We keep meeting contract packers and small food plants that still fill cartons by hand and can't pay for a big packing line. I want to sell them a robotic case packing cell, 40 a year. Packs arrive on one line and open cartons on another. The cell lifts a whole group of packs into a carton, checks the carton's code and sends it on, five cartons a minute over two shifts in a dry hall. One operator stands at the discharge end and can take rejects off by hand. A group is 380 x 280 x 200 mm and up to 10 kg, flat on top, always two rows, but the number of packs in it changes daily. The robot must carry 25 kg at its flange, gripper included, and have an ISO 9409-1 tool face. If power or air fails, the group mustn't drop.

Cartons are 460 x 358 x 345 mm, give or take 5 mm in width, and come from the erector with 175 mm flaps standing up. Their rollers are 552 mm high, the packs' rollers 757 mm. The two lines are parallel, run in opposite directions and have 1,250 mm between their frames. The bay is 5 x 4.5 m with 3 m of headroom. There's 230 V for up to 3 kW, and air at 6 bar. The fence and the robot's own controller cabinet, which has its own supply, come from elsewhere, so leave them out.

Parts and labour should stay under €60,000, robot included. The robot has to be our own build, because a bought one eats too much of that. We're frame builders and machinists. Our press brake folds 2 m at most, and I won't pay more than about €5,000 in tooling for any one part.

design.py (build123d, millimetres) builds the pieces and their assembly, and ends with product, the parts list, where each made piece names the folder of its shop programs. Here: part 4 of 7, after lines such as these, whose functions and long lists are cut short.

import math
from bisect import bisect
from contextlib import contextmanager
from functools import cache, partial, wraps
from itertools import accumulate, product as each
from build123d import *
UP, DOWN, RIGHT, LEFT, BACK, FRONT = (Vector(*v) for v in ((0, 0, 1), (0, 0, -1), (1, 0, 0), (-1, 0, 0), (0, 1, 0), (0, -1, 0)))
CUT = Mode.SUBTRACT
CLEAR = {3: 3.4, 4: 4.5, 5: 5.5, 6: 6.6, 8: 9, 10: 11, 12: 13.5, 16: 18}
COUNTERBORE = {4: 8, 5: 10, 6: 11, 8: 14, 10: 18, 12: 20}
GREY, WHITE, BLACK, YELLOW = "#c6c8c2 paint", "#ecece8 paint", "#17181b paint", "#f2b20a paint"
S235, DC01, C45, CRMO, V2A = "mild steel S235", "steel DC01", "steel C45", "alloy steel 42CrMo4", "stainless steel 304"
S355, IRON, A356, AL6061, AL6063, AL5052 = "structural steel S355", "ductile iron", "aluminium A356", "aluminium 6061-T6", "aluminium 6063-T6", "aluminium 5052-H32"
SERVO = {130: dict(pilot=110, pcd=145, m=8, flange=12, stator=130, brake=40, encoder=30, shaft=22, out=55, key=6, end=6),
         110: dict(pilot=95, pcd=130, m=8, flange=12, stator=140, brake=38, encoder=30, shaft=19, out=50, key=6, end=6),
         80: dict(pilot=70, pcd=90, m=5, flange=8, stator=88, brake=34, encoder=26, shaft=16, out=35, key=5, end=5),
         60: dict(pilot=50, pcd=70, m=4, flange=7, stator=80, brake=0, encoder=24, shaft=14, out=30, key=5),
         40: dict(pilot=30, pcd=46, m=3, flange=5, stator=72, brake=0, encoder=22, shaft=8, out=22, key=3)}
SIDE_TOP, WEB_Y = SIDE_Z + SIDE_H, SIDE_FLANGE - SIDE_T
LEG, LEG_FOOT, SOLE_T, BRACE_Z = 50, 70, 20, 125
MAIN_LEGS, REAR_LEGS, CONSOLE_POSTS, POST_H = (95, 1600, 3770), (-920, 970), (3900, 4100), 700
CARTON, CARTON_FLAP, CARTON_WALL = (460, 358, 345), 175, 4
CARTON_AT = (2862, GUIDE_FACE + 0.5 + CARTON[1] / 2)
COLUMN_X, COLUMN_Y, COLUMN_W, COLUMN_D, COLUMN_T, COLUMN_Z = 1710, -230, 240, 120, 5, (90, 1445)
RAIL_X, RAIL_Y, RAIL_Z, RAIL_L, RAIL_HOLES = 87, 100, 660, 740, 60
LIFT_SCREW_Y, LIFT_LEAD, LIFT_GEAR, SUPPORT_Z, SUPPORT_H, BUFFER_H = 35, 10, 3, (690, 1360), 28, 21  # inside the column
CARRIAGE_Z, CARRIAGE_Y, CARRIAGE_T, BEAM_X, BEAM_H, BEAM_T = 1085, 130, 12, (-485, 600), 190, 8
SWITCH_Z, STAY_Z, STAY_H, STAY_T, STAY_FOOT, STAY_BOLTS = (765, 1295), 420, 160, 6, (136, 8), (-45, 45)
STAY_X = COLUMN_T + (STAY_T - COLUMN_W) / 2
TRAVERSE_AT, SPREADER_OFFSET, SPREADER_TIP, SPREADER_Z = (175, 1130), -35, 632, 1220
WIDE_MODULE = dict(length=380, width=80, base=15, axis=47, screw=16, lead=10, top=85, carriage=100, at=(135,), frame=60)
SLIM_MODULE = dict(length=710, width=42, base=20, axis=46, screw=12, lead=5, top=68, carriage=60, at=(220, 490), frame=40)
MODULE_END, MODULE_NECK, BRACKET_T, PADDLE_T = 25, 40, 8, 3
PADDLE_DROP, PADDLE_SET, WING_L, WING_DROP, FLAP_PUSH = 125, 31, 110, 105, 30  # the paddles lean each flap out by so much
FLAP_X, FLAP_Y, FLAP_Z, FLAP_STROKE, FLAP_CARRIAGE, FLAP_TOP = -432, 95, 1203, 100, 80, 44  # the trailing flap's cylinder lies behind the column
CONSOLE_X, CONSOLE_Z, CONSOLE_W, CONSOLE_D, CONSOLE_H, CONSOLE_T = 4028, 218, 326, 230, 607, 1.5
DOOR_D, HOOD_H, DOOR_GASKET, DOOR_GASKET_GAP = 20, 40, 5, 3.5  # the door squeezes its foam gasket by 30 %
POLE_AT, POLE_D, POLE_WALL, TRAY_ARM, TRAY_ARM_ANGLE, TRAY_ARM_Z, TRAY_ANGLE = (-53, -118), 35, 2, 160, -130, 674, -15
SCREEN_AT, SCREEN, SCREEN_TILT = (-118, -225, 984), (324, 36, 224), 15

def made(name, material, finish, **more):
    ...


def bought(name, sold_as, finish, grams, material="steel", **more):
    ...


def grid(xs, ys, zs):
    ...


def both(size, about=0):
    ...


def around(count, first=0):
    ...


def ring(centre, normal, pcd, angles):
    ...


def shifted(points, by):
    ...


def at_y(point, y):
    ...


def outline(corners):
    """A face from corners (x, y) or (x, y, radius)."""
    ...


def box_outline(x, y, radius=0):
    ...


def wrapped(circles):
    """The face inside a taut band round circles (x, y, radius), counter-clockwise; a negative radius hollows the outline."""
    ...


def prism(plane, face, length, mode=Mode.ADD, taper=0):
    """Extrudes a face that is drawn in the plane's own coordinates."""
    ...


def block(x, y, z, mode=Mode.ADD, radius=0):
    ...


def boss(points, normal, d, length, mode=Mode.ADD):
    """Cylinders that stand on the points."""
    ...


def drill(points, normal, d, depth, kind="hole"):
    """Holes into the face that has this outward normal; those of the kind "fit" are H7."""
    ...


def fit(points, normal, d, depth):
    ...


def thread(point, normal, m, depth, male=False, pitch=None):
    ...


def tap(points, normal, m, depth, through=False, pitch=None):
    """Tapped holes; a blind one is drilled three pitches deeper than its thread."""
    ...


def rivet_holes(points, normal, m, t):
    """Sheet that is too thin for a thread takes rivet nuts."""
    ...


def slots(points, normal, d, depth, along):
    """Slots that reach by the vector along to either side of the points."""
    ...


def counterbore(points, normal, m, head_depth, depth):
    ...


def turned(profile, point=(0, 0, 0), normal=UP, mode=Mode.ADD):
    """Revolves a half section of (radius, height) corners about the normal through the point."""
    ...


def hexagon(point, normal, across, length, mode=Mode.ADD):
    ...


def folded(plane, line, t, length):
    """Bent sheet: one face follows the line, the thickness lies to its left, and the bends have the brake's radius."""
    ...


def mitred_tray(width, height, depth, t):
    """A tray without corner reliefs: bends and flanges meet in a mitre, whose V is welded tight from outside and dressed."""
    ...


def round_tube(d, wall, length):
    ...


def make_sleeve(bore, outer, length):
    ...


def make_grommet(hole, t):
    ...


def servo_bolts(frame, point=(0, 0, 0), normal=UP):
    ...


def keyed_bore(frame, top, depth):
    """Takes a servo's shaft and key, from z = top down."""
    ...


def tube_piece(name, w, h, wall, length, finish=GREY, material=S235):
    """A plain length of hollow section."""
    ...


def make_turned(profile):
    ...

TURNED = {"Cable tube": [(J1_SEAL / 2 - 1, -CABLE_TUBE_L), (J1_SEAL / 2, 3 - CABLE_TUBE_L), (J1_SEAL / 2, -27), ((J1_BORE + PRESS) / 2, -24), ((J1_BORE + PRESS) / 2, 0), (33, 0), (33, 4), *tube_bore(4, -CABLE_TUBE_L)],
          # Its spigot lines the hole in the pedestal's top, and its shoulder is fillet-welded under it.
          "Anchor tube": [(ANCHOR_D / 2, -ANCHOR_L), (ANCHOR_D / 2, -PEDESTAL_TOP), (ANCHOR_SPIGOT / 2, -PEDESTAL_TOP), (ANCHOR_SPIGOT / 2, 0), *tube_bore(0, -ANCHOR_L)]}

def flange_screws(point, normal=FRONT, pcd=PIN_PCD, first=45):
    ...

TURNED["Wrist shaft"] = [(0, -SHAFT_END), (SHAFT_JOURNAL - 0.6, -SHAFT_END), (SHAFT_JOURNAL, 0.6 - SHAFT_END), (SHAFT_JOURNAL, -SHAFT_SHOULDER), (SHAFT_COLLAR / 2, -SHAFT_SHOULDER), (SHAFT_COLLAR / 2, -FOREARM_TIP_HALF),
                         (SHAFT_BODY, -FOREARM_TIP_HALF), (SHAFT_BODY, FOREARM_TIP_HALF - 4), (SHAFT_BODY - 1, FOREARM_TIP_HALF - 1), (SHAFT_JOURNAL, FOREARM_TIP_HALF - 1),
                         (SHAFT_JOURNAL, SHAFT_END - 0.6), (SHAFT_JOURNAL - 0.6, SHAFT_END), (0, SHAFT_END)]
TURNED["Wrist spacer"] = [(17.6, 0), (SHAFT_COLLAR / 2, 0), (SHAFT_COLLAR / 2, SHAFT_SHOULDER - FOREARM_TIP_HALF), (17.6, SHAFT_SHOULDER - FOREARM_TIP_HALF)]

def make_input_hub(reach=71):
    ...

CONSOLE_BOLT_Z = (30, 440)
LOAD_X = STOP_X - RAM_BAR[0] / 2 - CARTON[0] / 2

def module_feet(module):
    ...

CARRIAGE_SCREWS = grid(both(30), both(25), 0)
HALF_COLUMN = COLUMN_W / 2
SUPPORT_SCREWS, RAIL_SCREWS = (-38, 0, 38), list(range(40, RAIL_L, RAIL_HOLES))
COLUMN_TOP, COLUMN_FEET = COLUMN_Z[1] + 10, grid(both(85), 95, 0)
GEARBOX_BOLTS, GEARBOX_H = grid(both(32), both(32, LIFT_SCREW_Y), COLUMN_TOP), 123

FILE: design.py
@made("Column sole", S235, GREY)
def make_column_sole():
    with BuildPart() as plate:
        block(both(HALF_COLUMN), (0, COLUMN_D), (-SOLE_T, 0), radius=8)
        tap(COLUMN_FEET, UP, 16, SOLE_T, True)
    return plate.part


RAIL_BAR, RAIL_GROOVE, SHIM_T = (50, 15, RAIL_L - 20), (20.2, 2), 1
RAIL_ON_BAR = RAIL_X - (HALF_COLUMN - COLUMN_T - RAIL_BAR[0] / 2)


@made("Rail bar", S235, GREY)
def make_rail_bar():
    """The rails' grooves and threads are cut after welding, both bars in one setting."""
    floor = RAIL_BAR[1] / 2 - RAIL_GROOVE[1]
    with BuildPart() as bar:
        block(both(RAIL_BAR[0] / 2), both(RAIL_BAR[1] / 2), (0, RAIL_BAR[2]))
        block(both(RAIL_GROOVE[0] / 2, RAIL_ON_BAR), (floor, RAIL_BAR[1] / 2), (0, RAIL_BAR[2]), CUT)
        tap(grid(RAIL_ON_BAR, floor, [z - 10 for z in RAIL_SCREWS]), BACK, 5, RAIL_BAR[1] - RAIL_GROOVE[1], True)
    return bar.part


STAY_Y = (40, WEB_Y - COLUMN_Y - STAY_FOOT[1])


@made("Column stay", S235, GREY)
def make_column_stay():
    with BuildPart() as stay:
        prism(Plane.YZ.offset(-STAY_T / 2), box_outline(STAY_Y, both(STAY_H / 2)), STAY_T)
    return stay.part


@made("Stay gusset", S235, GREY)
def make_stay_gusset():
    """Ties the stay to the column's other flange, so that it can't bend along the line."""
    near, far = STAY_X + STAY_T / 2, HALF_COLUMN - COLUMN_T
    with BuildPart() as gusset:
        prism(Plane.XY.offset(-STAY_T / 2), outline([(near, STAY_Y[0]), (far, STAY_Y[0]), (far, COLUMN_D), (STAY_X + STAY_BOLTS[1], STAY_Y[1]), (near, STAY_Y[1])]), STAY_T)
    return gusset.part


@made("Stay foot", S235, GREY)
def make_stay_foot():
    with BuildPart() as foot:
        prism(Plane.XZ, box_outline(both(STAY_FOOT[0] / 2), both(STAY_H / 2), 5), -STAY_FOOT[1])
        drill(grid(STAY_BOLTS, 0, STAY_BOLTS), FRONT, CLEAR[10], STAY_FOOT[1])
    return foot.part


GUIDE_RAIL = f"profile rail guide size 20, rail {RAIL_L} with two blocks"
BLOCK_SCREWS, BLOCK_Z = grid(both(16), 0, both(18)), both(55, CARRIAGE_Z)


@bought("Lift rail", GUIDE_RAIL, "steel", 1640)
def make_lift_rail():
    with BuildPart() as rail:
        half = [(10, 0), (10, 6), (7.5, 8), (7.5, 11), (10, 13), (10, 17.5)]
        prism(Plane.XY, outline(half + [(-x, y) for x, y in half[::-1]]), RAIL_L)
        counterbore(grid(0, 17.5, RAIL_SCREWS), BACK, 5, 8.5, 17.5)
    return rail.part


@bought("Lift block", GUIDE_RAIL, "steel", 300)
def make_lift_block():
    with BuildPart() as carriage:
        half = [(0, 17.55), (10.05, 17.55), (10.05, 12.95), (7.55, 10.95), (7.55, 8.05), (10.05, 6.05), (10.05, 4.6), (22, 4.6), (22, 30)]
        prism(Plane.XY.offset(-38), outline(half + [(-x, y) for x, y in half[:0:-1]]), 76)
        tap(shifted(BLOCK_SCREWS, BACK * 30), BACK, 5, 8)
    return carriage.part


BALL_SCREW = "ball screw 20 x 10 with flanged nut, ends machined"
NUT_BRACKET_H, NUT_FLANGE = 40, 10
NUT_BOLTS = ring((0, 0, 0), UP, 47, (30, -30, 150, -150))
BRACKET_SCREWS, BEAM_BOLTS = grid(both(22), 0, both(10)), grid(both(46), 0, both(22))


@bought("Lift screw", BALL_SCREW, "steel", 1650)
def make_lift_screw():
    low, high, h = *SUPPORT_Z, SUPPORT_H / 2
    with BuildPart() as screw:
        turned([(0, low - h), (7.5, low - h), (7.5, low + h), (10, low + h), (10, high - h), (7.5, high - h), (7.5, high + h + 8), (6, high + h + 8), (6, high + h + 32), (0, high + h + 32)])
    return screw.part


@bought("Lift nut", BALL_SCREW, "steel", 380)
def make_lift_nut():
    with BuildPart() as nut:
        turned([(10.05, -NUT_FLANGE), (29, -NUT_FLANGE), (29, 0), (17.98, 0), (17.98, NUT_BRACKET_H), (10.05, NUT_BRACKET_H)])
        block(both(30), both(22), (-NUT_FLANGE, NUT_BRACKET_H), Mode.INTERSECT)
        drill(NUT_BOLTS, UP, CLEAR[6], NUT_FLANGE)
    return nut.part


@bought("Screw support", "ball screw support unit 15 with angular contact bearings", "blackened steel", 620)
def make_screw_support():
    with BuildPart() as support:
        foot = COLUMN_T + SHIM_T - LIFT_SCREW_Y
        prism(Plane.XY.offset(-SUPPORT_H / 2), outline([(-48, foot), (48, foot), (48, -6), (24, -6), (24, 22, 3), (-24, 22, 3), (-24, -6), (-48, -6)]), SUPPORT_H)
        drill((0, 0, SUPPORT_H / 2), UP, 15.04, SUPPORT_H)
        tap(grid(SUPPORT_SCREWS, foot, 0), FRONT, 6, 13)
    return support.part


@bought("Support shim", "laminated peel shim 96 x 28 x 1 for a ball screw support unit, layers of 0.05", "stainless steel", 20, V2A)
def make_support_shim():
    """Peeled until the screw lies parallel to the rails."""
    with BuildPart() as shim:
        block(both(48), (0, SHIM_T), both(SUPPORT_H / 2))
        drill(grid(SUPPORT_SCREWS, 0, 0), FRONT, CLEAR[6], SHIM_T)
    return shim.part


make_lift_buffer = bought("Lift buffer", "rubber buffer ring 33 x 22 x 21", "black rubber", 12, "rubber NBR")(partial(make_sleeve, 22, 33, BUFFER_H))


COUPLING_SCREWS = grid(13, 6, (9, 41))


@bought("Lift coupling", "jaw coupling 40 x 50 with clamping hubs, bores 12 and 14", "aluminium", 140, "aluminium")
def make_lift_coupling():
    with BuildPart() as coupling:
        turned([(6, 0), (20, 0), (20, 18), (19, 18), (19, 32), (20, 32), (20, 50), (7, 50), (7, 26), (6, 26)])
        for z in (0, 32):
            block((0, 20), both(0.75), (z, z + 18), CUT)
        boss(COUPLING_SCREWS, BACK, COUNTERBORE[4], 20, CUT)
        drill(COUPLING_SCREWS, BACK, CLEAR[4], 6)
        tap(shifted(COUPLING_SCREWS, FRONT * 6.75), BACK, 4, 17, True)
    return coupling.part


GEARBOX = "planetary gearbox size 60, ratio 3, with square output flange and 80 frame motor adaptor"


@bought("Lift gearbox", GEARBOX, "aluminium", 1200, "aluminium")
def make_lift_gearbox():
    with BuildPart() as case:
        block(both(40), both(40), (0, 8), radius=6)
        turned([(0, -4), (25, -4), (25, 0), (27, 8), (27, 22), (31, 24), (31, 58), (30, 59), (31, 60), (31, 100), (0, 100)])
        block(both(41), both(41), (100, GEARBOX_H), radius=6)
        drill(shifted(GEARBOX_BOLTS, (0, -LIFT_SCREW_Y, -COLUMN_TOP)), DOWN, CLEAR[6], 8)
        drill((0, 0, GEARBOX_H), UP, 70, 5)
        drill((0, 0, GEARBOX_H), UP, 32.4, 100)
        drill((0, 0, 63), UP, 44.4, 40)
        drill((0, 0, -4), DOWN, 14.1, 30)
        tap(servo_bolts(80, (0, 0, GEARBOX_H)), UP, 5, 14)
    return case.part


@bought("Lift gearbox output", GEARBOX, "steel", 250)
def make_lift_gearbox_output():
    with BuildPart() as shaft:
        turned([(0, -44), (7, -44), (7, 23.5), (22, 23.5), (22, 62.5), (16.2, 62.5), (16.2, 51), (0, 51)])
    return shaft.part


make_lift_gearbox_input = bought("Lift gearbox input", GEARBOX, "steel", 200)(make_input_hub)


NUT_BRACKET_W, NUT_BRACKET_Y = 70, (-25, CARRIAGE_Y - LIFT_SCREW_Y)


@made("Nut bracket", AL6061, "aluminium")
def make_nut_bracket():
    reach = NUT_BRACKET_Y[1]
    with BuildPart() as bracket:
        block(both(NUT_BRACKET_W / 2), NUT_BRACKET_Y, (0, NUT_BRACKET_H))
        fit((0, 0, 0), DOWN, 36, NUT_BRACKET_H)
        tap(NUT_BOLTS, DOWN, 6, 14)
        tap(shifted(BRACKET_SCREWS, (0, reach, NUT_BRACKET_H / 2)), BACK, 6, 14)
    return bracket.part


@made("Lift carriage", AL6061, "aluminium")
def make_lift_carriage():
    with BuildPart() as plate:
        prism(Plane.XZ, box_outline(both(RAIL_X + 27), both(BEAM_H / 2), 6), -CARRIAGE_T)
        for x, z in each(both(RAIL_X), BLOCK_Z):
            counterbore(shifted(BLOCK_SCREWS, (x, CARRIAGE_T, z - CARRIAGE_Z)), BACK, 5, 6, CARRIAGE_T)
        counterbore(shifted(BRACKET_SCREWS, BACK * CARRIAGE_T), BACK, 6, 7, CARRIAGE_T)
        tap(shifted(BEAM_BOLTS, BACK * CARRIAGE_T), BACK, 10, CARRIAGE_T, True)
    return plate.part


@bought("Limit switch", "inductive proximity switch M12, 24 V PNP, 4 mm range on any metal", "nickel", 30, "brass")
def make_limit_switch():
    """Its face stands 2 mm from the passing nut bracket, and is set by its nut."""
    with BuildPart() as switch:
        boss((0, 0, -COLUMN_T - 3), UP, 12, 36)
        hexagon((0, 0, 0), UP, 17, 4)
        thread((0, 0, 0), UP, 12, COLUMN_T + 3, True, pitch=1)
    return switch.part


# ---------------------------------------------------------------- beam and slides
BEAM_Y = CARRIAGE_Y + CARRIAGE_T
FLAP_SCREWS, LEFT_MOUNT_AT = grid(both(32, FLAP_X), 0, both(14, CARRIAGE_Z + 15)), Vector(-307, BEAM_Y, 1100)
TRAVERSE_SWITCH, SPREADER_SWITCH = Vector(456, BEAM_Y, TRAVERSE_AT[1] - 52), Vector(SPREADER_OFFSET + 33, 150, 0)
RIGHT_MOUNT_AT, RIGHT_MOUNT_RISE, MOUNT_SCREWS = Vector(378, BEAM_Y, 1062), 120, grid((-22, -46), 0, 0)


@made("Beam plate", S235, GREY)
def make_beam_plate():
    with BuildPart() as plate:
        prism(Plane.XZ, box_outline(BEAM_X, both(BEAM_H / 2), 4), -BEAM_T)
        drill(BEAM_BOLTS, FRONT, CLEAR[10], BEAM_T)
        tap([Vector(TRAVERSE_AT[0] + p.X, 0, TRAVERSE_AT[1] - CARRIAGE_Z + p.Y) for p in module_feet(WIDE_MODULE)] + shifted(FLAP_SCREWS, DOWN * CARRIAGE_Z), FRONT, 6, BEAM_T, True)
        for mount in (LEFT_MOUNT_AT, RIGHT_MOUNT_AT):
            tap(shifted(MOUNT_SCREWS, (mount.X, 0, mount.Z - CARRIAGE_Z)), FRONT, 5, BEAM_T, True)
        tap(grid(both(14, TRAVERSE_SWITCH.X), 0, TRAVERSE_SWITCH.Z - CARRIAGE_Z), FRONT, 3, BEAM_T, True)
    return plate.part


make_beam_tube = tube_piece("Beam tube", 50, 50, 2, BEAM_X[1] - BEAM_X[0])


def module_rail(m, play=0):
    half = [(5.5 + play, m["base"]), (5.5 + play, m["base"] + 6 - play), (7.5 + play, m["base"] + 8 - play), (7.5 + play, m["base"] + 12 + play)]
    return outline(half + [(-y, z) for y, z in half[::-1]])


def make_module_base(m):
    """Base profile and guide rail along x, on z = 0."""
    with BuildPart() as base:
        block((0, m["length"] + MODULE_NECK), both(m["width"] / 2), (0, m["base"]))
        prism(Plane.YZ, module_rail(m), m["length"])
        for side in (1, -1):
            block((0, m["length"] + MODULE_NECK), both(2, side * m["width"] / 2), both(2, m["base"] / 2), CUT)
        if m is WIDE_MODULE:
            counterbore(shifted(module_feet(m), UP * m["base"]), UP, 6, 6, m["base"])
        else:
            tap(module_feet(m), DOWN, 6, 12)
    return base.part


def make_module_end(m, motor):
    """A bearing block; the one at the motor carries the coupling's housing."""
    x = (m["length"] - MODULE_END, m["length"] + MODULE_NECK) if motor else (0, MODULE_END)
    face, s = Vector(x[1], 0, m["axis"]), SERVO[m["frame"]]
    with BuildPart() as end:
        block(x, both(m["width"] / 2), (m["base"], m["axis"] + m["frame"] / 2 + 1))
        prism(Plane.YZ, module_rail(m), m["length"], CUT)
        drill(face, RIGHT, m["screw"] - 3.96, x[1] - x[0])
        if motor:
            drill(face, RIGHT, s["pilot"], 4)
            drill(face, RIGHT, 2 * s["shaft"] + 4, MODULE_NECK)
            tap(servo_bolts(m["frame"], face, RIGHT), RIGHT, s["m"], 11)
    return end.part

def make_module_screw(m):
    """The screw with its coupling, in the servo's frame."""
    r, s, tip = m["screw"] / 2, SERVO[m["frame"]], -m["length"] - MODULE_NECK
    with BuildPart() as screw:
        turned([(0, tip + 2), (r - 2, tip + 2), (r - 2, tip + MODULE_END), (r, tip + MODULE_END), (r, -MODULE_NECK - MODULE_END), (r - 2, -MODULE_NECK - MODULE_END), (r - 2, 1 - MODULE_NECK), (s["shaft"], 1 - MODULE_NECK), (s["shaft"], -8), (0, -8)])
        keyed_bore(m["frame"], -8, s["out"] - 7)
    return screw.part


def make_module_carriage(m):
    with BuildPart() as carriage:
        along = both(m["carriage"] / 2)
        block(along, both(m["width"] / 2), (m["base"] + 2, m["top"]))
        prism(Plane.YZ.offset(along[0]), module_rail(m, 0.05), m["carriage"], CUT)
        drill((along[1], 0, m["axis"]), RIGHT, m["screw"] + 0.1, m["carriage"])
        if m is WIDE_MODULE:
            tap(shifted(CARRIAGE_SCREWS, UP * m["top"]), UP, 6, 12)
        else:
            tap(grid(both(12), 0, m["top"]), UP, 3, 8)
    return carriage.part


for _name, _m, _sold, _grams in (("Wide", WIDE_MODULE, "ball screw linear module 80, screw 16 x 10, rail size 15, stroke 230", 4600), ("Slim", SLIM_MODULE, "ball screw linear module 40, left and right screw 12 x 5, rail size 15, two carriages", 3600)):
    bought(f"{_name} module base", _sold, "aluminium", round(0.5 * _grams), "aluminium")(partial(make_module_base, _m))
    bought(f"{_name} module end", _sold, BLACK, round(0.05 * _grams), "aluminium")(partial(make_module_end, _m, False))
    bought(f"{_name} module head", _sold, BLACK, round(0.12 * _grams), "aluminium")(partial(make_module_end, _m, True))
    bought(f"{_name} module screw", _sold, "steel", round(0.16 * _grams))(partial(make_module_screw, _m))
    bought(f"{_name} module carriage", _sold, BLACK, round(0.17 * _grams / len(_m["at"])), "aluminium")(partial(make_module_carriage, _m))

TRAVERSE_FACE = Vector(TRAVERSE_AT[0] + WIDE_MODULE["at"][0], BEAM_Y - WIDE_MODULE["top"], TRAVERSE_AT[1])
SPREADER_AT = Vector(TRAVERSE_FACE.X + SPREADER_OFFSET, SPREADER_TIP - COLUMN_Y, SPREADER_Z)
SPREADER_FEET = [Vector(SPREADER_OFFSET, SPREADER_AT.Y - p.X - TRAVERSE_FACE.Y, SPREADER_Z - TRAVERSE_FACE.Z) for p in module_feet(SLIM_MODULE)]


@made("Spreader bracket", S355, YELLOW)
def make_spreader_bracket():
    with BuildPart() as bracket:
        top = SPREADER_Z - TRAVERSE_FACE.Z
        folded(Plane.YZ.offset(-65), [(195, top), (-BRACKET_T, top), (-BRACKET_T, -45)], BRACKET_T, 130)
        drill([Vector(p.X, 0, p.Y) for p in CARRIAGE_SCREWS], BACK, CLEAR[6], BRACKET_T)
        drill(SPREADER_FEET, UP, CLEAR[6], BRACKET_T)
        tap(shifted(grid(0, both(14), top), SPREADER_SWITCH), UP, 3, BRACKET_T, True)
    return bracket.part


FLAP_FEET, FLAP_L, FLAP_START = grid(both(36), 0, 0), FLAP_STROKE + FLAP_CARRIAGE + 2 * MODULE_END, -52
FLAP_AT, FLAP_PADDLE_SCREWS, FLAP_PADDLE_T = FLAP_START + FLAP_L - MODULE_END - FLAP_CARRIAGE / 2, grid(both(28), both(15), 0), 4


@made("Flap bracket", S355, YELLOW)
def make_flap_bracket():
    with BuildPart() as bracket:
        folded(Plane.YZ.offset(FLAP_START), [(130, 0), (-BRACKET_T, 0), (-BRACKET_T, -133)], BRACKET_T, -2 * FLAP_START)
        drill(shifted(FLAP_SCREWS, (-FLAP_X, 0, -FLAP_Z)), BACK, CLEAR[6], BRACKET_T)
        drill(shifted(FLAP_FEET, BACK * FLAP_Y), UP, CLEAR[6], BRACKET_T)
    return bracket.part


CYLINDER = f"guided rodless air cylinder, bore 25, stroke {FLAP_STROKE}, 6 bar, with flow controls and two reed switches"


@bought("Flap cylinder", CYLINDER, "aluminium", 900, "aluminium")
def make_flap_cylinder():
    """Along the flow, with its ports at the upstream end; it works from one end of its stroke to the other."""
    with BuildPart() as barrel:
        block((FLAP_START, FLAP_START + FLAP_L), both(18), (0, 30))
        for x in (FLAP_START, FLAP_START + FLAP_L - MODULE_END):
            block((x, x + MODULE_END), both(20), (0, FLAP_TOP - 2))
        tap(FLAP_FEET, DOWN, 6, 10)
    return barrel.part


@bought("Flap carriage", CYLINDER, BLACK, 320, "aluminium")
def make_flap_carriage():
    with BuildPart() as carriage:
        block(both(FLAP_CARRIAGE / 2), both(25), (12, FLAP_TOP))
        block(both(FLAP_CARRIAGE / 2), both(18.05), (12, 30.05), CUT)
        tap(shifted(FLAP_PADDLE_SCREWS, UP * FLAP_TOP), UP, 5, 9)
    return carriage.part


@made("Flap paddle", V2A, "stainless steel")
def make_flap_paddle():
    """Reaches from the carriage to the middle of the carton, and draws the trailing flap back."""
    x = LOAD_X - CARTON[0] / 2 + CARTON_WALL - FLAP_PUSH + FLAP_STROKE - (COLUMN_X + FLAP_X + FLAP_AT) + FLAP_PADDLE_T
    y, t = both(55, round(CARTON_AT[1] - COLUMN_Y - BEAM_Y - FLAP_Y)), FLAP_PADDLE_T
    tip = SPREADER_Z + SLIM_MODULE["top"] - PADDLE_DROP - FLAP_Z - FLAP_TOP
    with BuildPart() as paddle:
        prism(Plane.XY, outline([(-40, -25, 5), (40, -25, 5), (x - 20, y[0]), (x - 20, y[1]), (x - 45, y[1], 10), (-40, 25, 10)]), t)
        folded(Plane.XZ.offset(-y[1]), [(x, tip), (x, t), (x - 20, t)], t, y[1] - y[0])
        drill(FLAP_PADDLE_SCREWS, DOWN, CLEAR[5], t)
    return paddle.part


def make_paddle(hand, set_out):
    """Hangs beside its carriage into a leading corner of the carton: its blade leans the leading flap out, and its wing a side flap."""
    y, root, corner = -set_out - PADDLE_T, 62 - PADDLE_DROP, -38
    with BuildPart() as paddle:
        folded(Plane.YZ.offset(-25), [(14, PADDLE_T), (y, PADDLE_T), (y, root)], PADDLE_T, 50)
        prism(Plane.XZ.offset(set_out), outline([(-25, root), (-25, -WING_DROP), (-6, -WING_DROP, 4), (4, -PADDLE_DROP, 4), (72, -PADDLE_DROP, 4), (80, root, 4)]), PADDLE_T)
        folded(Plane.XY.offset(-WING_DROP), [(-25, -set_out), (corner, -set_out), (corner, -set_out - WING_L)], PADDLE_T, WING_DROP + root)
        drill(grid(both(12), 0, 0), DOWN, CLEAR[3], PADDLE_T)
        if hand < 0:
            mirror(about=Plane.YZ, mode=Mode.REPLACE)
    return paddle.part


make_spreader_paddle = made("Spreader paddle", V2A, "stainless steel")(partial(make_paddle, 1, PADDLE_SET))
make_near_spreader_paddle = made("Near spreader paddle", V2A, "stainless steel")(partial(make_paddle, -1, PADDLE_SET + PADDLE_T + 1))  # its blade passes the other's


# ---------------------------------------------------------------- drag chains
# Each: side, thickness, width, y of its middle, fixed end, top, radius of the bend, moving end
DRAG_CHAINS = {"Right": dict(side=1, thick=30, width=55, y=-30, fixed=(HALF_COLUMN + 18, 395), top=1720, radius=48, moving=(RIGHT_MOUNT_AT.X + 13.3, RIGHT_MOUNT_AT.Z + RIGHT_MOUNT_RISE - 20)),
               "Left": dict(side=-1, thick=27, width=45, y=-25, fixed=(-HALF_COLUMN - 16.5, 365), top=1612, radius=64, moving=(LEFT_MOUNT_AT.X + 11.8, LEFT_MOUNT_AT.Z - 20))}
LINK_PITCH, CHAIN_END, RUN_PLAY, LIFT_DOWN, LIFT_UP = 44, 20, 1.7, 350, 230


def drag_line(c, out=0, start=None):
    """Corners of a drag chain's path in x and z, moved outward by out, each with its radius."""
    s, (x0, z0), (x1, z1), r = c["side"], c["fixed"], c["moving"], c["radius"]
    crown = c["top"] - c["thick"] / 2
    far = x0 + s * 1.86 * r if s > 0 else x1
    points = [Vector(x0, start or z0), Vector(x0, crown), Vector(far, crown)] + [Vector(x1, z1 + 75)] * (s > 0) + [Vector(x1, z1)]
    ways = [(b - a).normalized() for a, b in zip(points, points[1:])]
    moved = [p + UP.cross(a + b) * (s * out / (1 + a.dot(b))) for p, a, b in zip(points, ways[:1] + ways, ways + ways[-1:])]
    return [(p.X, p.Y, radius) for p, radius in zip(moved, [0, r + out, r + out] + [120 + out] * (s > 0) + [0])]


def drag_points(c, start=None):
    """Place and heading of each link in the x-y plane, from the fixed end on."""
    corners = drag_line(c, 0, start)
    closed = outline(corners + [(corners[-1][0], 0), (corners[0][0] + c["side"], 0)])
    path = Wire([e for e in closed.edges() if min(v.Y for v in e.vertices()) > 1])
    count = round(path.length / LINK_PITCH)
    links = [(path @ (k / count), path % (k / count)) for k in range(count + 1)]
    return links if abs(links[0][0].X - corners[0][0]) < 1 else [(p, -way) for p, way in links[::-1]]


def make_drag_run(c, moving):
    """The links are drawn as two runs, the one at rest and the one that goes with the beam."""
    t, w, (x, z) = c["thick"] / 2 - RUN_PLAY * moving, c["width"] / 2 - RUN_PLAY * moving, c["moving" if moving else "fixed"]
    rests_to, wall = c["top"] - c["thick"] - c["radius"] - LIFT_DOWN, 2 if moving else 1.5
    with BuildPart() as run:
        for half_t, half_w, mode in ((t, w, Mode.ADD), (t - wall, w - wall, CUT)):
            if moving:
                prism(Plane.XZ.offset(-half_w), outline(drag_line(c, half_t, rests_to - LIFT_UP) + drag_line(c, -half_t, rests_to - LIFT_UP)[::-1]), 2 * half_w, mode)
            else:
                block(both(half_t, x), both(half_w), (z, rests_to), mode)
        spots = [(p, way) for p, way in drag_points(c)[2:-2] if (p.Y > rests_to or abs(p.X - c["fixed"][0]) > 1) == moving and abs(p.Y - rests_to) > 15]
        links = [Plane((p.X, 0, p.Y), x_dir=(way.X, 0, way.Y), z_dir=FRONT) for p, way in spots]
        with Locations(*links):
            Box(0.5 * LINK_PITCH, 2 * t + 8, 2 * w - 12, mode=CUT)
        with Locations(*[link.offset(side * w) for link in links for side in (1, -1)]):
            Box(3, 2 * t + 8, 1.4, mode=CUT)
        way = LEFT if moving else LEFT * c["side"]
        inserts = grid(x + way.X * t, both(10), z + CHAIN_END)
        boss(inserts, -way, 9, 6)
        tap(inserts, way, 4, 6, True)
    return run.part


for _name, _chain in DRAG_CHAINS.items():
    _sold = f"plastic drag chain {_chain['thick']} x {_chain['width']}, radius {_chain['radius']}, with brass inserts in its end brackets"
    bought(f"{_name} drag chain run", _sold, "#26272b plastic", 4 * _chain["width"], "PA6")(partial(make_drag_run, _chain, False))
    bought(f"{_name} drag chain loop", _sold, "#26272b plastic", 7 * _chain["width"], "PA6")(partial(make_drag_run, _chain, True))


@made("Chain anchor", S235, GREY)
def make_chain_anchor():
    with BuildPart() as anchor:
        prism(Plane.YZ, box_outline((-26, 80), both(20), 4), 3)
        drill(grid(0, both(10), 0), LEFT, CLEAR[4], 3)
    return anchor.part


def make_chain_mount(reach, rise):
    """Screwed on a face toward -y; it stands out to the chain's middle at y = -reach, and rises to the chain's end."""
    with BuildPart() as mount:
        folded(Plane.XY.offset(-18), [(0, -reach - 18), (0, 0), (-58, 0)], 3, 36)
        if rise:
            prism(Plane.YZ, outline([(-reach - 18, 0), (18 - reach, 0), (18 - reach, rise + 12, 4), (-reach - 18, rise + 12, 4)]), -3)
        drill(MOUNT_SCREWS, BACK, CLEAR[5], 3)
        drill(grid(0, both(10, -reach), rise), RIGHT, CLEAR[4], 3)
    return mount.part


make_right_chain_mount = made("Right chain mount", DC01, "zinc steel")(partial(make_chain_mount, BEAM_Y - DRAG_CHAINS["Right"]["y"], RIGHT_MOUNT_RISE))
make_left_chain_mount = made("Left chain mount", DC01, YELLOW)(partial(make_chain_mount, BEAM_Y - DRAG_CHAINS["Left"]["y"], 0))


# ---------------------------------------------------------------- console
HALF_CONSOLE, BODY_D, BODY_H = CONSOLE_W / 2, CONSOLE_D - DOOR_D, CONSOLE_H - HOOD_H
CONSOLE_BOLTS = grid([x - CONSOLE_X for x in CONSOLE_POSTS], 0, CONSOLE_BOLT_Z)
MAIN_SWITCH_AT, BUTTONS_AT = Vector(HALF_CONSOLE, -150, 480), grid(107, (-165, -110, -55), CONSOLE_H)
POLE_FOOT, POLE_BOLT_PCD, POLE_FLANGE_T = Vector(*POLE_AT, CONSOLE_H), 70, 8
CABLE_PORTS = grid((-125, -75, -25, 25), -70, 0) + [Vector(25, -125, 0)]
DOOR_Z, HINGE_AT, HINGE_Z, LOCK_AT = (3, BODY_H - 4), (-HALF_CONSOLE - 7, -BODY_D - 12.5), (70, 450), Vector(HALF_CONSOLE, -BODY_D + 35, 300)
FAN_AT, INLET_AT, FAN_PITCH, VENT_D = Vector(-HALF_CONSOLE, -150, 505), Vector(-HALF_CONSOLE, -150, 150), 71.5, 76
DOOR_OPENING, FRAME_Y = (both(HALF_CONSOLE - 11.5), (11, BODY_H - 15)), -BODY_D - CONSOLE_T


def vent_screws(vent):
    return shifted(grid(0, both(FAN_PITCH / 2), both(FAN_PITCH / 2)), vent)


@made("Cabinet body", DC01, GREY)
def make_cabinet_body():
    with BuildPart() as body:
        folded(Plane.XY, [(HALF_CONSOLE, -BODY_D), (HALF_CONSOLE, 0), (-HALF_CONSOLE, 0), (-HALF_CONSOLE, -BODY_D)], CONSOLE_T, BODY_H)
        drill(CONSOLE_BOLTS, BACK, CLEAR[6], CONSOLE_T)
        drill([MAIN_SWITCH_AT, LOCK_AT], RIGHT, 22.4, CONSOLE_T)
        for vent in (FAN_AT, INLET_AT):
            drill(vent, LEFT, VENT_D, CONSOLE_T)
            drill(vent_screws(vent), LEFT, CLEAR[4], CONSOLE_T)
    return body.part


@made("Door frame", DC01, GREY)
def make_door_frame():
    """Carries the gasket."""
    with BuildPart() as frame:
        folded(Plane.YZ.offset(-HALF_CONSOLE), [(-BODY_D, 0), (-BODY_D, BODY_H), (-CONSOLE_D, BODY_H)], CONSOLE_T, CONSOLE_W)
        prism(Plane.XZ.offset(BODY_D), box_outline(*DOOR_OPENING, 3), CONSOLE_T, CUT)
    return frame.part


@bought("Door gasket", f"self-adhesive closed-cell EPDM foam strip 10 x {DOOR_GASKET}", "black rubber", 14, "foam")
def make_door_gasket():
    with BuildPart() as gasket:
        prism(Plane.XZ, box_outline(both(HALF_CONSOLE), (0.5, BODY_H - 3.2)), DOOR_GASKET)
        prism(Plane.XZ, box_outline(both(HALF_CONSOLE - 10), (10.5, BODY_H - 13.2)), DOOR_GASKET, CUT)
    return gasket.part


@bought("Filter grille", "louvred filter grille 92 x 92 for an 80 mm fan, with G3 mat and seal, IP54", "grey plastic", 45, "ABS")
def make_filter_grille():
    """The mat behind the louvres is left out."""
    with BuildPart() as grille:
        block(both(46), both(46), (0, 12), radius=5)
        boss((0, 0, 0), UP, VENT_D, 9, CUT)
        slots(grid([7 * k for k in range(-4, 5)], 0, 12), UP, 4, 3, BACK * 22)
        counterbore(grid(both(FAN_PITCH / 2), both(FAN_PITCH / 2), 12), UP, 4, 8, 12)
    return grille.part


@made("Cabinet floor", DC01, GREY)
def make_cabinet_floor():
    with BuildPart() as floor:
        block(both(HALF_CONSOLE - CONSOLE_T), (-BODY_D, -CONSOLE_T), (0, CONSOLE_T), radius=2)
        drill(CABLE_PORTS[0], DOWN, 20.4, CONSOLE_T)
        drill(CABLE_PORTS[1:], DOWN, 40, CONSOLE_T)
    return floor.part


def on_hood(point):
    """From the console's frame into that of the hood, which is folded face down."""
    return Vector(point.X, -point.Y - CONSOLE_D / 2, 0)


@made("Cabinet hood", DC01, GREY)
def make_cabinet_hood():
    with BuildPart() as hood:
        mitred_tray(CONSOLE_W, CONSOLE_D, HOOD_H, CONSOLE_T)
        drill([on_hood(p) for p in BUTTONS_AT], DOWN, 22.4, CONSOLE_T)
        drill(on_hood(POLE_FOOT), DOWN, 26, CONSOLE_T)
        drill(flange_screws(on_hood(POLE_FOOT), UP, POLE_BOLT_PCD), DOWN, CLEAR[6], CONSOLE_T)
    return hood.part


HOOD_PLATE_T = 6


@made("Hood plate", S235, GREY)
def make_hood_plate():
    """Carries the pole under the hood, from its front flange to its back one."""
    with BuildPart() as plate:
        block((4 - HALF_CONSOLE, 75), (4 - CONSOLE_D, -4), (-HOOD_PLATE_T, 0), radius=5)
        drill((*POLE_AT, 0), UP, 34, HOOD_PLATE_T)
        tap(flange_screws((*POLE_AT, 0), UP, POLE_BOLT_PCD), UP, 6, HOOD_PLATE_T, True)
    return plate.part


@made("Cabinet door", DC01, GREY)
def make_cabinet_door():
    with BuildPart() as door:
        mitred_tray(CONSOLE_W, DOOR_Z[1] - DOOR_Z[0], DOOR_D - CONSOLE_T - DOOR_GASKET_GAP, CONSOLE_T)
    return door.part


make_door_button = bought("Door button", "self-adhesive finger button 12 x 6", "black rubber", 1, "rubber NBR")(partial(make_turned, [(0, 0), (6, 0), (6, 6, 3), (0, 6)]))


def make_hinge_leaf(fixed):
    """Half of a weld-on hinge about z; the fixed half lies below z = 0 and toward +y, and grips the pin."""
    with BuildPart() as leaf:
        z, y = ((-18, 0), (1, 30)) if fixed else ((0, 18), (-4.5, 5))
        boss((0, 0, z[0]), UP, 11, 18)
        block((1, 7), y, z)
        boss((0, 0, z[0]), UP, 5.96 if fixed else 6.1, 18, CUT)
    return leaf.part


make_hinge_body_leaf = bought("Hinge body leaf", "weld-on hinge half 18, bore 6 tight", BLACK, 18)(partial(make_hinge_leaf, True))
make_hinge_door_leaf = bought("Hinge door leaf", "weld-on hinge half 18, bore 6.1", BLACK, 18)(partial(make_hinge_leaf, False))
make_hinge_pin = bought("Hinge pin", "knurled hinge pin 6 x 35 with head", "zinc steel", 9)(partial(make_turned, [(0, -16.5), (2.4, -16.5), (3, -15), (3, 18.5), (5, 18.5), (5, 20.5, 1), (0, 20.5)]))
LOCK, CAM_DEEP, CAM_T, HOOK = "quarter-turn cabinet lock 22 mm with key-locking knob and 8 mm square", 33, 3, (31.5, 38)


@bought("Door lock", LOCK, "black plastic", 40, "zinc")
def make_door_lock():
    with BuildPart() as case:
        turned([(7, -14), (11, -14), (11, 0), (16, 0), (16, 10, 2), (7, 10)])
        block((5.05, 8), both(1), (0, 6))
        thread((0, 0, 0), UP, 22, 14, True, pitch=1.5)
    return case.part


@bought("Lock knob", LOCK, "black plastic", 45, "zinc")
def make_lock_knob():
    """It turns only with its key in; a notch in its stem gives the quarter turn."""
    with BuildPart() as knob:
        turned([(0, -CAM_DEEP), (6.95, -CAM_DEEP), (6.95, 10.1), (9, 10.1), (12, 26, 3), (0, 26)])
        block(both(4), both(1), (14, 26), CUT)
        block((-1, 8), (-1, 8), (-0.1, 6.1), CUT)
        boss((0, 0, -0.1), UP, 10, 6.2)
        block(both(4), both(4), (0.3 - CAM_DEEP - CAM_T, -CAM_DEEP), radius=0.5)
        tap((0, 0, 0.3 - CAM_DEEP - CAM_T), DOWN, 6, 14)
    return knob.part


@made("Lock hook", DC01, "zinc steel")
def make_lock_hook():
    """Its finger drops behind the keeper, so that a pull on the door goes through the lock's axis."""
    with BuildPart() as hook:
        prism(Plane.XY, outline([(-11, -11, 6), (11, -11, 6), (11, 2.5, 2), (HOOK[0], 2.5, 1), (HOOK[0], -6), (HOOK[0] + 3, -11, 1), (HOOK[1], -11, 1), (HOOK[1], 13, 5), (-11, 13, 6)]), CAM_T)
        block(both(4.15), both(4.15), (0, CAM_T), CUT, 0.3)
    return hook.part


@made("Door keeper", DC01, GREY)
def make_door_keeper():
    with BuildPart() as keeper:
        foot, back, bar, front = CONSOLE_T - CONSOLE_D - LOCK_AT.Y, -HOOK[1] - 3.5, 0.5 - HOOK[0], 7 - HOOK[0]
        prism(Plane.XY.offset(-1.5), outline([(-12, foot), (12, foot), (12, front, 2), (-5.5, front, 2), (-5.5, bar, 1), (4, bar, 1), (4, back, 1), (-12, back, 2)]), 3)
    return keeper.part


@bought("Cabinet fan", "axial fan 80 x 25, 24 V 3 W, 60 m3/h, with finger guard", "black plastic", 95, "PBT-GF30")
def make_cabinet_fan():
    """Blades and guard are drawn as the struts that carry the hub."""
    with BuildPart() as fan:
        block(both(40), both(40), (0, 25), radius=4)
        drill((0, 0, 0), DOWN, 76, 25)
        boss((0, 0, 2), UP, 34, 23)
        with Locations((0, 0, 23)), PolarLocations(27, 16):
            Box(24, 2, 4)
        drill(grid(both(FAN_PITCH / 2), both(FAN_PITCH / 2), 0), DOWN, CLEAR[4], 25)
    return fan.part


def make_panel_part(head, behind=42):
    """Something that mounts in a 22 mm hole: its head stands on z = 0, and its contacts lie behind its thread."""
    with BuildPart() as part:
        turned([(0, -behind), (10, -behind), (10, -14), (11, -14), (11, 0), *head])
        thread((0, 0, 0), UP, 22, 14, True, pitch=1.5)
    return part.part


LOW_BUTTON = [(15, 0), (15, 9, 2), (11, 9), (11, 14, 2), (0, 14)]
make_stop_button = bought("Emergency stop button", "emergency stop button 22 mm, two NC contacts, 24 V 3 A", "#d3231c plastic", 60, "PA6")(partial(make_panel_part, [(11, 14), (14, 14), (14, 20), (20, 20), (20, 36, 5), (0, 37)]))
make_start_button = bought("Start button", "push button 22 mm, NO contact, 24 V 3 A", "#0c8f6a plastic", 35, "PA6")(partial(make_panel_part, LOW_BUTTON))
make_reset_button = bought("Reset button", "push button 22 mm, NO contact, 24 V 3 A, for reset", "black plastic", 35, "PA6")(partial(make_panel_part, LOW_BUTTON))
make_main_switch = bought("Main switch", "rotary main switch 22 mm, two poles, 230 V 25 A", "#d3231c plastic", 110, "PA6")(partial(make_panel_part, [(11, 8), (26, 8), (26, 20, 3), (12, 20), (10, 34, 3), (0, 34)], 55))
make_stop_collar = bought("Stop collar", "yellow collar for a 22 mm stop button", "#f2c40a plastic", 6, "PA6")(partial(make_sleeve, 22.3, 32, 14))


@bought("Switch plate", "yellow front plate 64 for a 22 mm main switch", "#f2c40a plastic", 20, "PA6")
def make_switch_plate():
    with BuildPart() as plate:
        block(both(32), both(32), (0, 8), radius=5)
        drill((0, 0, 0), DOWN, 22.3, 8)
    return plate.part


def make_thin_nut(m, across):
    with BuildPart() as nut:
        hexagon((0, 0, 0), UP, across, 4)
        tap((0, 0, 4), UP, m, 4, True, pitch=1.5)
    return nut.part


make_panel_nut = bought("Panel nut", "lock nut M22 x 1.5", "zinc steel", 8)(partial(make_thin_nut, 22, 27))
make_gland_nut = bought("Gland nut", "lock nut M20 x 1.5", "zinc steel", 6)(partial(make_thin_nut, 20, 24))


@bought("Cable gland", "cable gland M20 x 1.5 with cord grip, 7 to 13 mm", "grey plastic", 12, "PA6")
def make_cable_gland():
    with BuildPart() as gland:
        turned([(5.5, -10), (10, -10), (10, 0), (11.8, 0), (11.8, 22, 5), (5.5, 22)])
        hexagon((0, 0, 0), UP, 24, 5)
        drill((0, 0, 0), DOWN, 11, 5)
        thread((0, 0, 0), UP, 20, 10, True, pitch=1.5)
    return gland.part


ENTRY_PLACES = ring((0, 0, 0), UP, 22, around(6)) + [Vector()]


@bought("Multi-cable gland", "snap-in cable entry plate 40 with seven gripping membranes, 4 to 9 mm", "black plastic", 9, "TPE")
def make_multi_cable_gland():
    with BuildPart() as gland:
        add(make_grommet(40, CONSOLE_T))
        boss((0, 0, 2), DOWN, 38, 5)
        drill(shifted(ENTRY_PLACES, UP * 2), UP, 9.2, 5)
    return gland.part


@bought("Earth lug", "ring lug M4 for a 4 mm2 earth wire", "tin", 2.5, "copper")
def make_earth_lug():
    with BuildPart() as lug:
        prism(Plane.XY, wrapped([(0, 0, 4.5), (11, 0, 2.5)]), 1)
        boss((8, 0, 3), RIGHT, 5.6, 9)
        drill((0, 0, 0), DOWN, 4.3, 1)
    return lug.part


@bought("Earth stud", "flanged weld stud M4 x 7, copper-plated", "copper", 1.1)
def make_earth_stud():
    with BuildPart() as stud:
        turned([(0, 0), (4, 0), (4, 1), (2, 1), (2, 8), (0, 8)])
        thread((0, 0, 8), UP, 4, 7, True)
    return stud.part


make_earth_lock_washer = bought("Earth lock washer", "serrated lock washer DIN 6798 A 4.3", "zinc steel", 0.14)(partial(make_sleeve, 4.3, 8, 0.5))
PANEL_STAND_OFF, PANEL_STUDS = 10, grid(both(100), -CONSOLE_T, (28, 536))
PANEL_Y, DIN_Z, DIN_L, DRIVES_Z = -CONSOLE_T - PANEL_STAND_OFF - 2, (335, 480), 290, 150
SERVO_DRIVES_X, EARTH_AT, TERMINAL_PITCH = [64 * k - 110 for k in range(4)], Vector(128, PANEL_Y, 90), 6


@bought("Panel stud", f"stand-off weld stud 12 x {PANEL_STAND_OFF} with thread M6 x 10", "copper", 11)
def make_panel_stud():
    with BuildPart() as stud:
        turned([(0, 0), (6, 0), (6, PANEL_STAND_OFF), (3, PANEL_STAND_OFF), (3, PANEL_STAND_OFF + 9.5), (2.5, PANEL_STAND_OFF + 10), (0, PANEL_STAND_OFF + 10)])
        thread((0, 0, PANEL_STAND_OFF + 10), UP, 6, 10, True)
    return stud.part


@made("Back panel", DC01, "zinc steel")
def make_back_panel():
    with BuildPart() as panel:
        prism(Plane.XZ, box_outline(both(148), (14, 548), 5), 2)
        drill([at_y(p, 0) for p in PANEL_STUDS], BACK, 8, 2)
        rivet_holes(grid(both(DIN_L / 2 - 8), -2, DIN_Z) + grid(SERVO_DRIVES_X, -2, both(86, DRIVES_Z)), FRONT, 4, 2)
    return panel.part


@bought("Mounting rail", "top-hat rail 35 x 7.5, EN 60715", "zinc steel", 90)
def make_mounting_rail():
    with BuildPart() as rail:
        half = [(0, 13.5), (-6.5, 13.5), (-6.5, 17.5), (-7.5, 17.5), (-7.5, 12.5), (-1, 12.5)]
        prism(Plane.YZ.offset(-DIN_L / 2), outline(half + [(y, -z) for y, z in half[::-1]]), DIN_L)
        drill(grid(both(DIN_L / 2 - 8), 0, 0), BACK, CLEAR[4], 1)
    return rail.part


def terminal_xs(width):
    count = width // TERMINAL_PITCH
    return [TERMINAL_PITCH * (k - (count - 1) / 2) for k in range(count)]


def make_rail_unit(width, height, depth):
    """A housing that snaps on the top-hat rail, with terminals along its upper and lower shoulder."""
    half = [(-7.5, 17.5), (-6.5, 17.5), (-6.5, 16.9), (-5, 17.9), (-5, height / 2), (18 - depth, height / 2), (18 - depth, 22), (-depth, 22)]
    with BuildPart() as unit:
        prism(Plane.YZ.offset(-width / 2), outline(half + [(y, -z) for y, z in half[::-1]]), width)
        drill(grid(terminal_xs(width), 18 - depth, both(height / 2 - 9)), FRONT, 4, 4)
    return unit.part


# name: rail, x of each copy, width, height, depth, grams, what it is
RAIL_UNITS = {"Mains terminals": (1, [-120], 48, 70, 52, 120, "terminal blocks 4 mm2, 32 A, with touch cover and earth terminals"),
              "Circuit breaker": (1, [-76], 36, 82, 72, 260, "circuit breaker with residual current trip, two poles, C20, 30 mA type F, 230 V"),
              "Power supply": (1, [-24], 52, 92, 110, 600, "power supply 230 V to 24 V 10 A 240 W"),
              "Contactor": (1, [33, 79], 45, 80, 90, 340, "contactor 25 A, three poles, with mirror contact, coil 24 V with suppressor"),
              "Motor terminals": (1, [122], 36, 70, 56, 150, "three fused motor terminal sets 230 V 4 A, with 24 V signal terminals"),
              "Fuse terminals": (0, [-125], 36, 70, 56, 130, "six fuse terminals 5 x 20 for 24 V, 1 to 4 A"),
              "PLC": (0, [-24], 160, 90, 84, 650, "PLC 24 V, 24 inputs, 16 outputs, EtherCAT and Ethernet"),
              "Safety relay": (0, [69], 23, 98, 112, 190, "safety relay, two channels, 24 V, monitored reset and feedback loop, four contacts 6 A"),
              "Signal terminals": (0, [113], 60, 70, 52, 140, "multi-level terminal blocks 1.5 mm2, 24 V")}
for _name, (_, _, *_size, _grams, _sold) in RAIL_UNITS.items():
    bought(_name, _sold, "grey plastic", _grams, "PA6")(partial(make_rail_unit, *_size))


def make_panel_drive(width, depth):
    with BuildPart() as drive:
        block(both(width / 2), (-4, 0), both(93))
        block(both(width / 2), (-depth, 0), both(78))
        for z in (-50, -10, 35):
            block(both(9), (-depth - 8, -depth), both(14, z))
        drill(grid(0, 0, both(86)), BACK, CLEAR[4], 4)
    return drive.part


make_servo_drive = bought("Servo drive", "servo drive 230 V 750 W, 5.5 A rated, 17 A peak, EtherCAT, safe torque off, brake output", "#2e3036 plastic", 950, "PC")(partial(make_panel_drive, 44, 135))

ON_SCREEN = Pos(*SCREEN_AT) * Rot(-SCREEN_TILT, 0, 0)
VESA = grid(both(37.5), SCREEN[1], both(37.5, SCREEN[2] / 2))  # VESA 75
BRACKET_TOP = (ON_SCREEN * Pos(0, SCREEN[1], 178)).position
SCREEN_BRACKET_T, POLE_CAP_T, POLE_CAP_SCREWS = 4, 10, grid(0, both(9), 0)
POLE_L = round(BRACKET_TOP.Z - SCREEN_BRACKET_T - POLE_CAP_T - CONSOLE_H - POLE_FLANGE_T)
POLE_TOP, POLE_PORT = CONSOLE_H + POLE_FLANGE_T + POLE_L + POLE_CAP_T, POLE_L - 160


@made("Pole flange", S235, WHITE)
def make_pole_flange():
    with BuildPart() as flange:
        boss((0, 0, 0), UP, 90, POLE_FLANGE_T)
        drill((0, 0, 0), DOWN, 28, POLE_FLANGE_T)
        drill(flange_screws((0, 0, 0), UP, POLE_BOLT_PCD), DOWN, CLEAR[6], POLE_FLANGE_T)
    return flange.part


@made("Pole", S235, WHITE)
def make_pole():
    with BuildPart() as pole:
        round_tube(POLE_D, POLE_WALL, POLE_L)
        drill((-POLE_D / 2, 0, POLE_PORT), LEFT, 16, 6)
    return pole.part


@made("Pole cap", S235, WHITE)
def make_pole_cap():
    """No wider than the pole, so that the tray's arm slides over it."""
    with BuildPart() as lid:
        boss((0, 0, 0), DOWN, POLE_D - 1, POLE_CAP_T)
        tap(POLE_CAP_SCREWS, UP, 6, POLE_CAP_T, True)
    return lid.part


@made("Screen bracket", S235, WHITE)
def make_screen_bracket():
    """In the console's frame, moved to the top of the pole."""
    top, low = POLE_TOP + SCREEN_BRACKET_T, (ON_SCREEN * Pos(0, SCREEN[1], 58)).position
    lean = math.tan(math.radians(SCREEN_TILT))
    back = (ON_SCREEN * Pos(0, 1, 0)).position - ON_SCREEN.position
    with BuildPart() as bracket:
        folded(Plane.YZ.offset(SCREEN_AT[0] - 52), [(POLE_AT[1] + 26, 0), (low.Y + (top - low.Z) * lean, 0), (low.Y, low.Z - top)], SCREEN_BRACKET_T, POLE_AT[0] - SCREEN_AT[0] + 78)
        drill([(ON_SCREEN * Pos(*p)).position - UP * top for p in VESA], -back, CLEAR[4], SCREEN_BRACKET_T)
        drill(shifted(POLE_CAP_SCREWS, (*POLE_AT, 0)), UP, CLEAR[6], SCREEN_BRACKET_T)
    return bracket.part


PANEL_PC = "panel PC 15 inch with touch screen, 24 V 40 W, VESA 75"


@bought("Panel PC", PANEL_PC, "black plastic", 3300, "aluminium")
def make_panel_pc():
    with BuildPart() as case:
        prism(Plane.XZ, box_outline(both(SCREEN[0] / 2), (0, SCREEN[2]), 8), -SCREEN[1])
        prism(Plane.XZ, box_outline(both(SCREEN[0] / 2 - 22), (24, SCREEN[2] - 22)), -3, CUT)
        tap(VESA, BACK, 4, 9)
    return case.part


@bought("Touch screen", PANEL_PC, "#cfeefa paint", 400, "glass")
def make_touch_screen():
    with BuildPart() as glass:
        block(both(SCREEN[0] / 2 - 23.5), (0, 2), (25.5, SCREEN[2] - 23.5))
    return glass.part


@bought("Screen gasket", PANEL_PC, "black rubber", 4, "foam")
def make_screen_gasket():
    with BuildPart() as bed:
        for rim, mode in ((23, Mode.ADD), (31, CUT)):
            block(both(SCREEN[0] / 2 - rim), (2, 3), (rim + 2, SCREEN[2] - rim), mode)
    return bed.part


TRAY_ARM_T, TRAY_POST_H, TRAY_T, TRAY, TRAY_OFFSET, COLLAR = 30, 52, 3, (550, 182), (-30, -8), (58, 45)
TURNED["Pole collar"] = [(POLE_D / 2 + 0.2, 0), (COLLAR[0] / 2 - 1, 0), (COLLAR[0] / 2, 1), (COLLAR[0] / 2, COLLAR[1] - 1), (COLLAR[0] / 2 - 1, COLLAR[1]), (POLE_D / 2 + 0.2, COLLAR[1])]
TRAY_SCREWS = ring((0, 0, 0), UP, 48, around(3))


def tray_arm_outline():
    return wrapped([(0, 0, 32), (75, -95, -80), (TRAY_ARM, 0, 20), (75, 95, -80)])


@made("Tray arm", AL6061, WHITE)
def make_tray_arm():
    with BuildPart() as arm:
        prism(Plane.XY, tray_arm_outline(), TRAY_ARM_T)
        drill((0, 0, TRAY_ARM_T), UP, POLE_D + 0.4, TRAY_ARM_T)
        drill((TRAY_ARM, 0, TRAY_ARM_T), UP, CLEAR[8], TRAY_ARM_T)
        tap((-32, 0, TRAY_ARM_T / 2), LEFT, 8, 15, True)
    return arm.part

@made("Pole collar", AL6061, WHITE)
def make_pole_collar():
    """Sets the height of the tray's arm."""
    with BuildPart() as collar:
        turned(TURNED["Pole collar"])
        tap((COLLAR[0] / 2, 0, COLLAR[1] - 12), RIGHT, 8, 12.5, True)
    return collar.part


@bought("Clamp lever", "clamping lever M8 x 20", "black plastic", 45, "zinc")
def make_clamp_lever():
    with BuildPart() as lever:
        boss((0, 0, 0), UP, 8, 20)
        thread((0, 0, 20), UP, 8, 20, True)
        boss((0, 0, 20), UP, 18, 22)
        prism(Plane.XZ.offset(-5), outline([(0, 30), (55, 42, 2), (55, 50, 2), (0, 41)]), 10)
    return lever.part


@bought("Tray bracket", "die-cast keyboard tray bracket with two cheeks, M8 below and three M4 above", "#6f7b86 paint", 230, "aluminium")
def make_tray_bracket():
    with BuildPart() as bracket:
        boss((0, 0, 0), UP, 40, 20)
        for x in (-24, 18):
            prism(Plane.YZ.offset(x), outline([(-26, TRAY_POST_H - 8), (-26, 6, 20), (18, 6, 4), (26, TRAY_POST_H - 8)]), 6)
        boss((-18, -4, 28), RIGHT, 24, 36)
        block(both(29), both(29), (TRAY_POST_H - 8, TRAY_POST_H), radius=6)
        tap((0, 0, 0), DOWN, 8, 18)
        tap(shifted(TRAY_SCREWS, UP * TRAY_POST_H), UP, 4, 10)
    return bracket.part


@made("Keyboard tray", DC01, WHITE)
def make_keyboard_tray():
    with BuildPart() as shelf:
        y = both(TRAY[1] / 2, TRAY_OFFSET[1])
        folded(Plane.YZ.offset(TRAY_OFFSET[0] - TRAY[0] / 2), [(y[0], 18), (y[0], 0), (y[1], 0), (y[1], 18)], TRAY_T, TRAY[0])
        drill(TRAY_SCREWS, DOWN, CLEAR[4], TRAY_T)
    return shelf.part


@bought("Keyboard", "USB keyboard, 5 V", "#2b3442 plastic", 520, "ABS")
def make_keyboard():
    with BuildPart() as keyboard:
        prism(Plane.YZ.offset(-215), outline([(-68, 0), (68, 0), (68, 20, 3), (-68, 14, 3)]), 430)
        for row in range(6):
            with Locations(*grid([19 * k - 199.5 for k in range(22) if k not in (14, 18)], 19.5 * row - 50, 17 + row)):
                Box(15, 15, 10)
        block(both(120), both(55), (0, 4), CUT)
    return keyboard.part


@bought("Mouse", "USB mouse, 5 V", "#23262e plastic", 85, "ABS")
def make_mouse():
    with BuildPart() as mouse:
        turned([(0, -55), (14, -53, 8), (31, -25, 40), (29, 30, 40), (13, 55, 8), (0, 56)], (0, 0, 3), RIGHT)
        block(both(60), both(40), (-40, 0), CUT)
    return mouse.part


MOUSE_PAD_T = 2


@bought("Mouse pad", f"self-adhesive mouse pad, cut to 72 x 150 x {MOUSE_PAD_T}", "#35c4e8 plastic", 15, "rubber NR")
def make_mouse_pad():
    with BuildPart() as pad:
        block(both(36), both(75), (0, MOUSE_PAD_T), radius=5)
    return pad.part


# ---------------------------------------------------------------- putting it together
PLACES, BODIES, JOINS, JOINTS, COUPLES, LOOPS, STOPS, CABLES = {}, {"frame": []}, [], [], [], [], [], []
STEPS, FRAMES = [[]], [(Location(), "frame")]


@contextmanager
def station(place, body=None):
    """What is put inside is placed in this frame, on this body."""
    FRAMES.append((place, body or FRAMES[-1][1]))
    yield
    FRAMES.pop()


def world(point):
    return [round(v, 3) for v in (FRAMES[-1][0] * Pos(*Vector(point))).position]


def toward(way):
    return [round(v, 5) for v in (FRAMES[-1][0] * Pos(*Vector(way))).position - FRAMES[-1][0].position]


def step(names, way, travel):
    if isinstance(way, str):
        STEPS[-1].append({"put": names, "in_place": way})
    elif isinstance(way, list):
        STEPS[-1].append({"put": names, "path": [toward(move) for move in way]})
    else:
        STEPS[-1].append({"put": names, "from": toward(way), "travel": travel})


def pushing_aside(names, by):
    """The last step moves these copies out of its way."""
    STEPS[-1][-1]["aside"] = {name: toward(by) for name in names}


@contextmanager
def group(name, way=UP, travel=300):
    """Built aside, then put in as one."""
    STEPS.append([])
    yield
    steps = STEPS.pop()
    STEPS[-1].append({"group": name, "steps": steps})
    step(["@" + name], way, travel)


def put(piece, at=(0, 0, 0), way=UP, travel=120, body=None, **joins):
    """Places one copy, which comes from that way (None: with the copy before it), and joins it to the copies named."""
    place = FRAMES[-1][0] * (at if isinstance(at, Location) else Pos(*Vector(at)))
    PLACES.setdefault(piece, []).append(place)
    name = f"{piece}-{len(PLACES[piece])}"
    BODIES.setdefault(body or FRAMES[-1][1], []).append(name)
    if way is None:
        STEPS[-1][-1]["put"].append(name)
    else:
        step([name], way, travel)
    for kind, others in joins.items():
        JOINS.extend([name, other, kind] for other in ([others] if isinstance(others, str) else others))
    return name


def put_all(piece, places, way=UP, travel=120, **joins):
    return [put(piece, place, None if k else way, travel, **joins) for k, place in enumerate(places)]


def way_in(normal, travel, then):
    return [Vector(normal) * travel, then] if then else normal
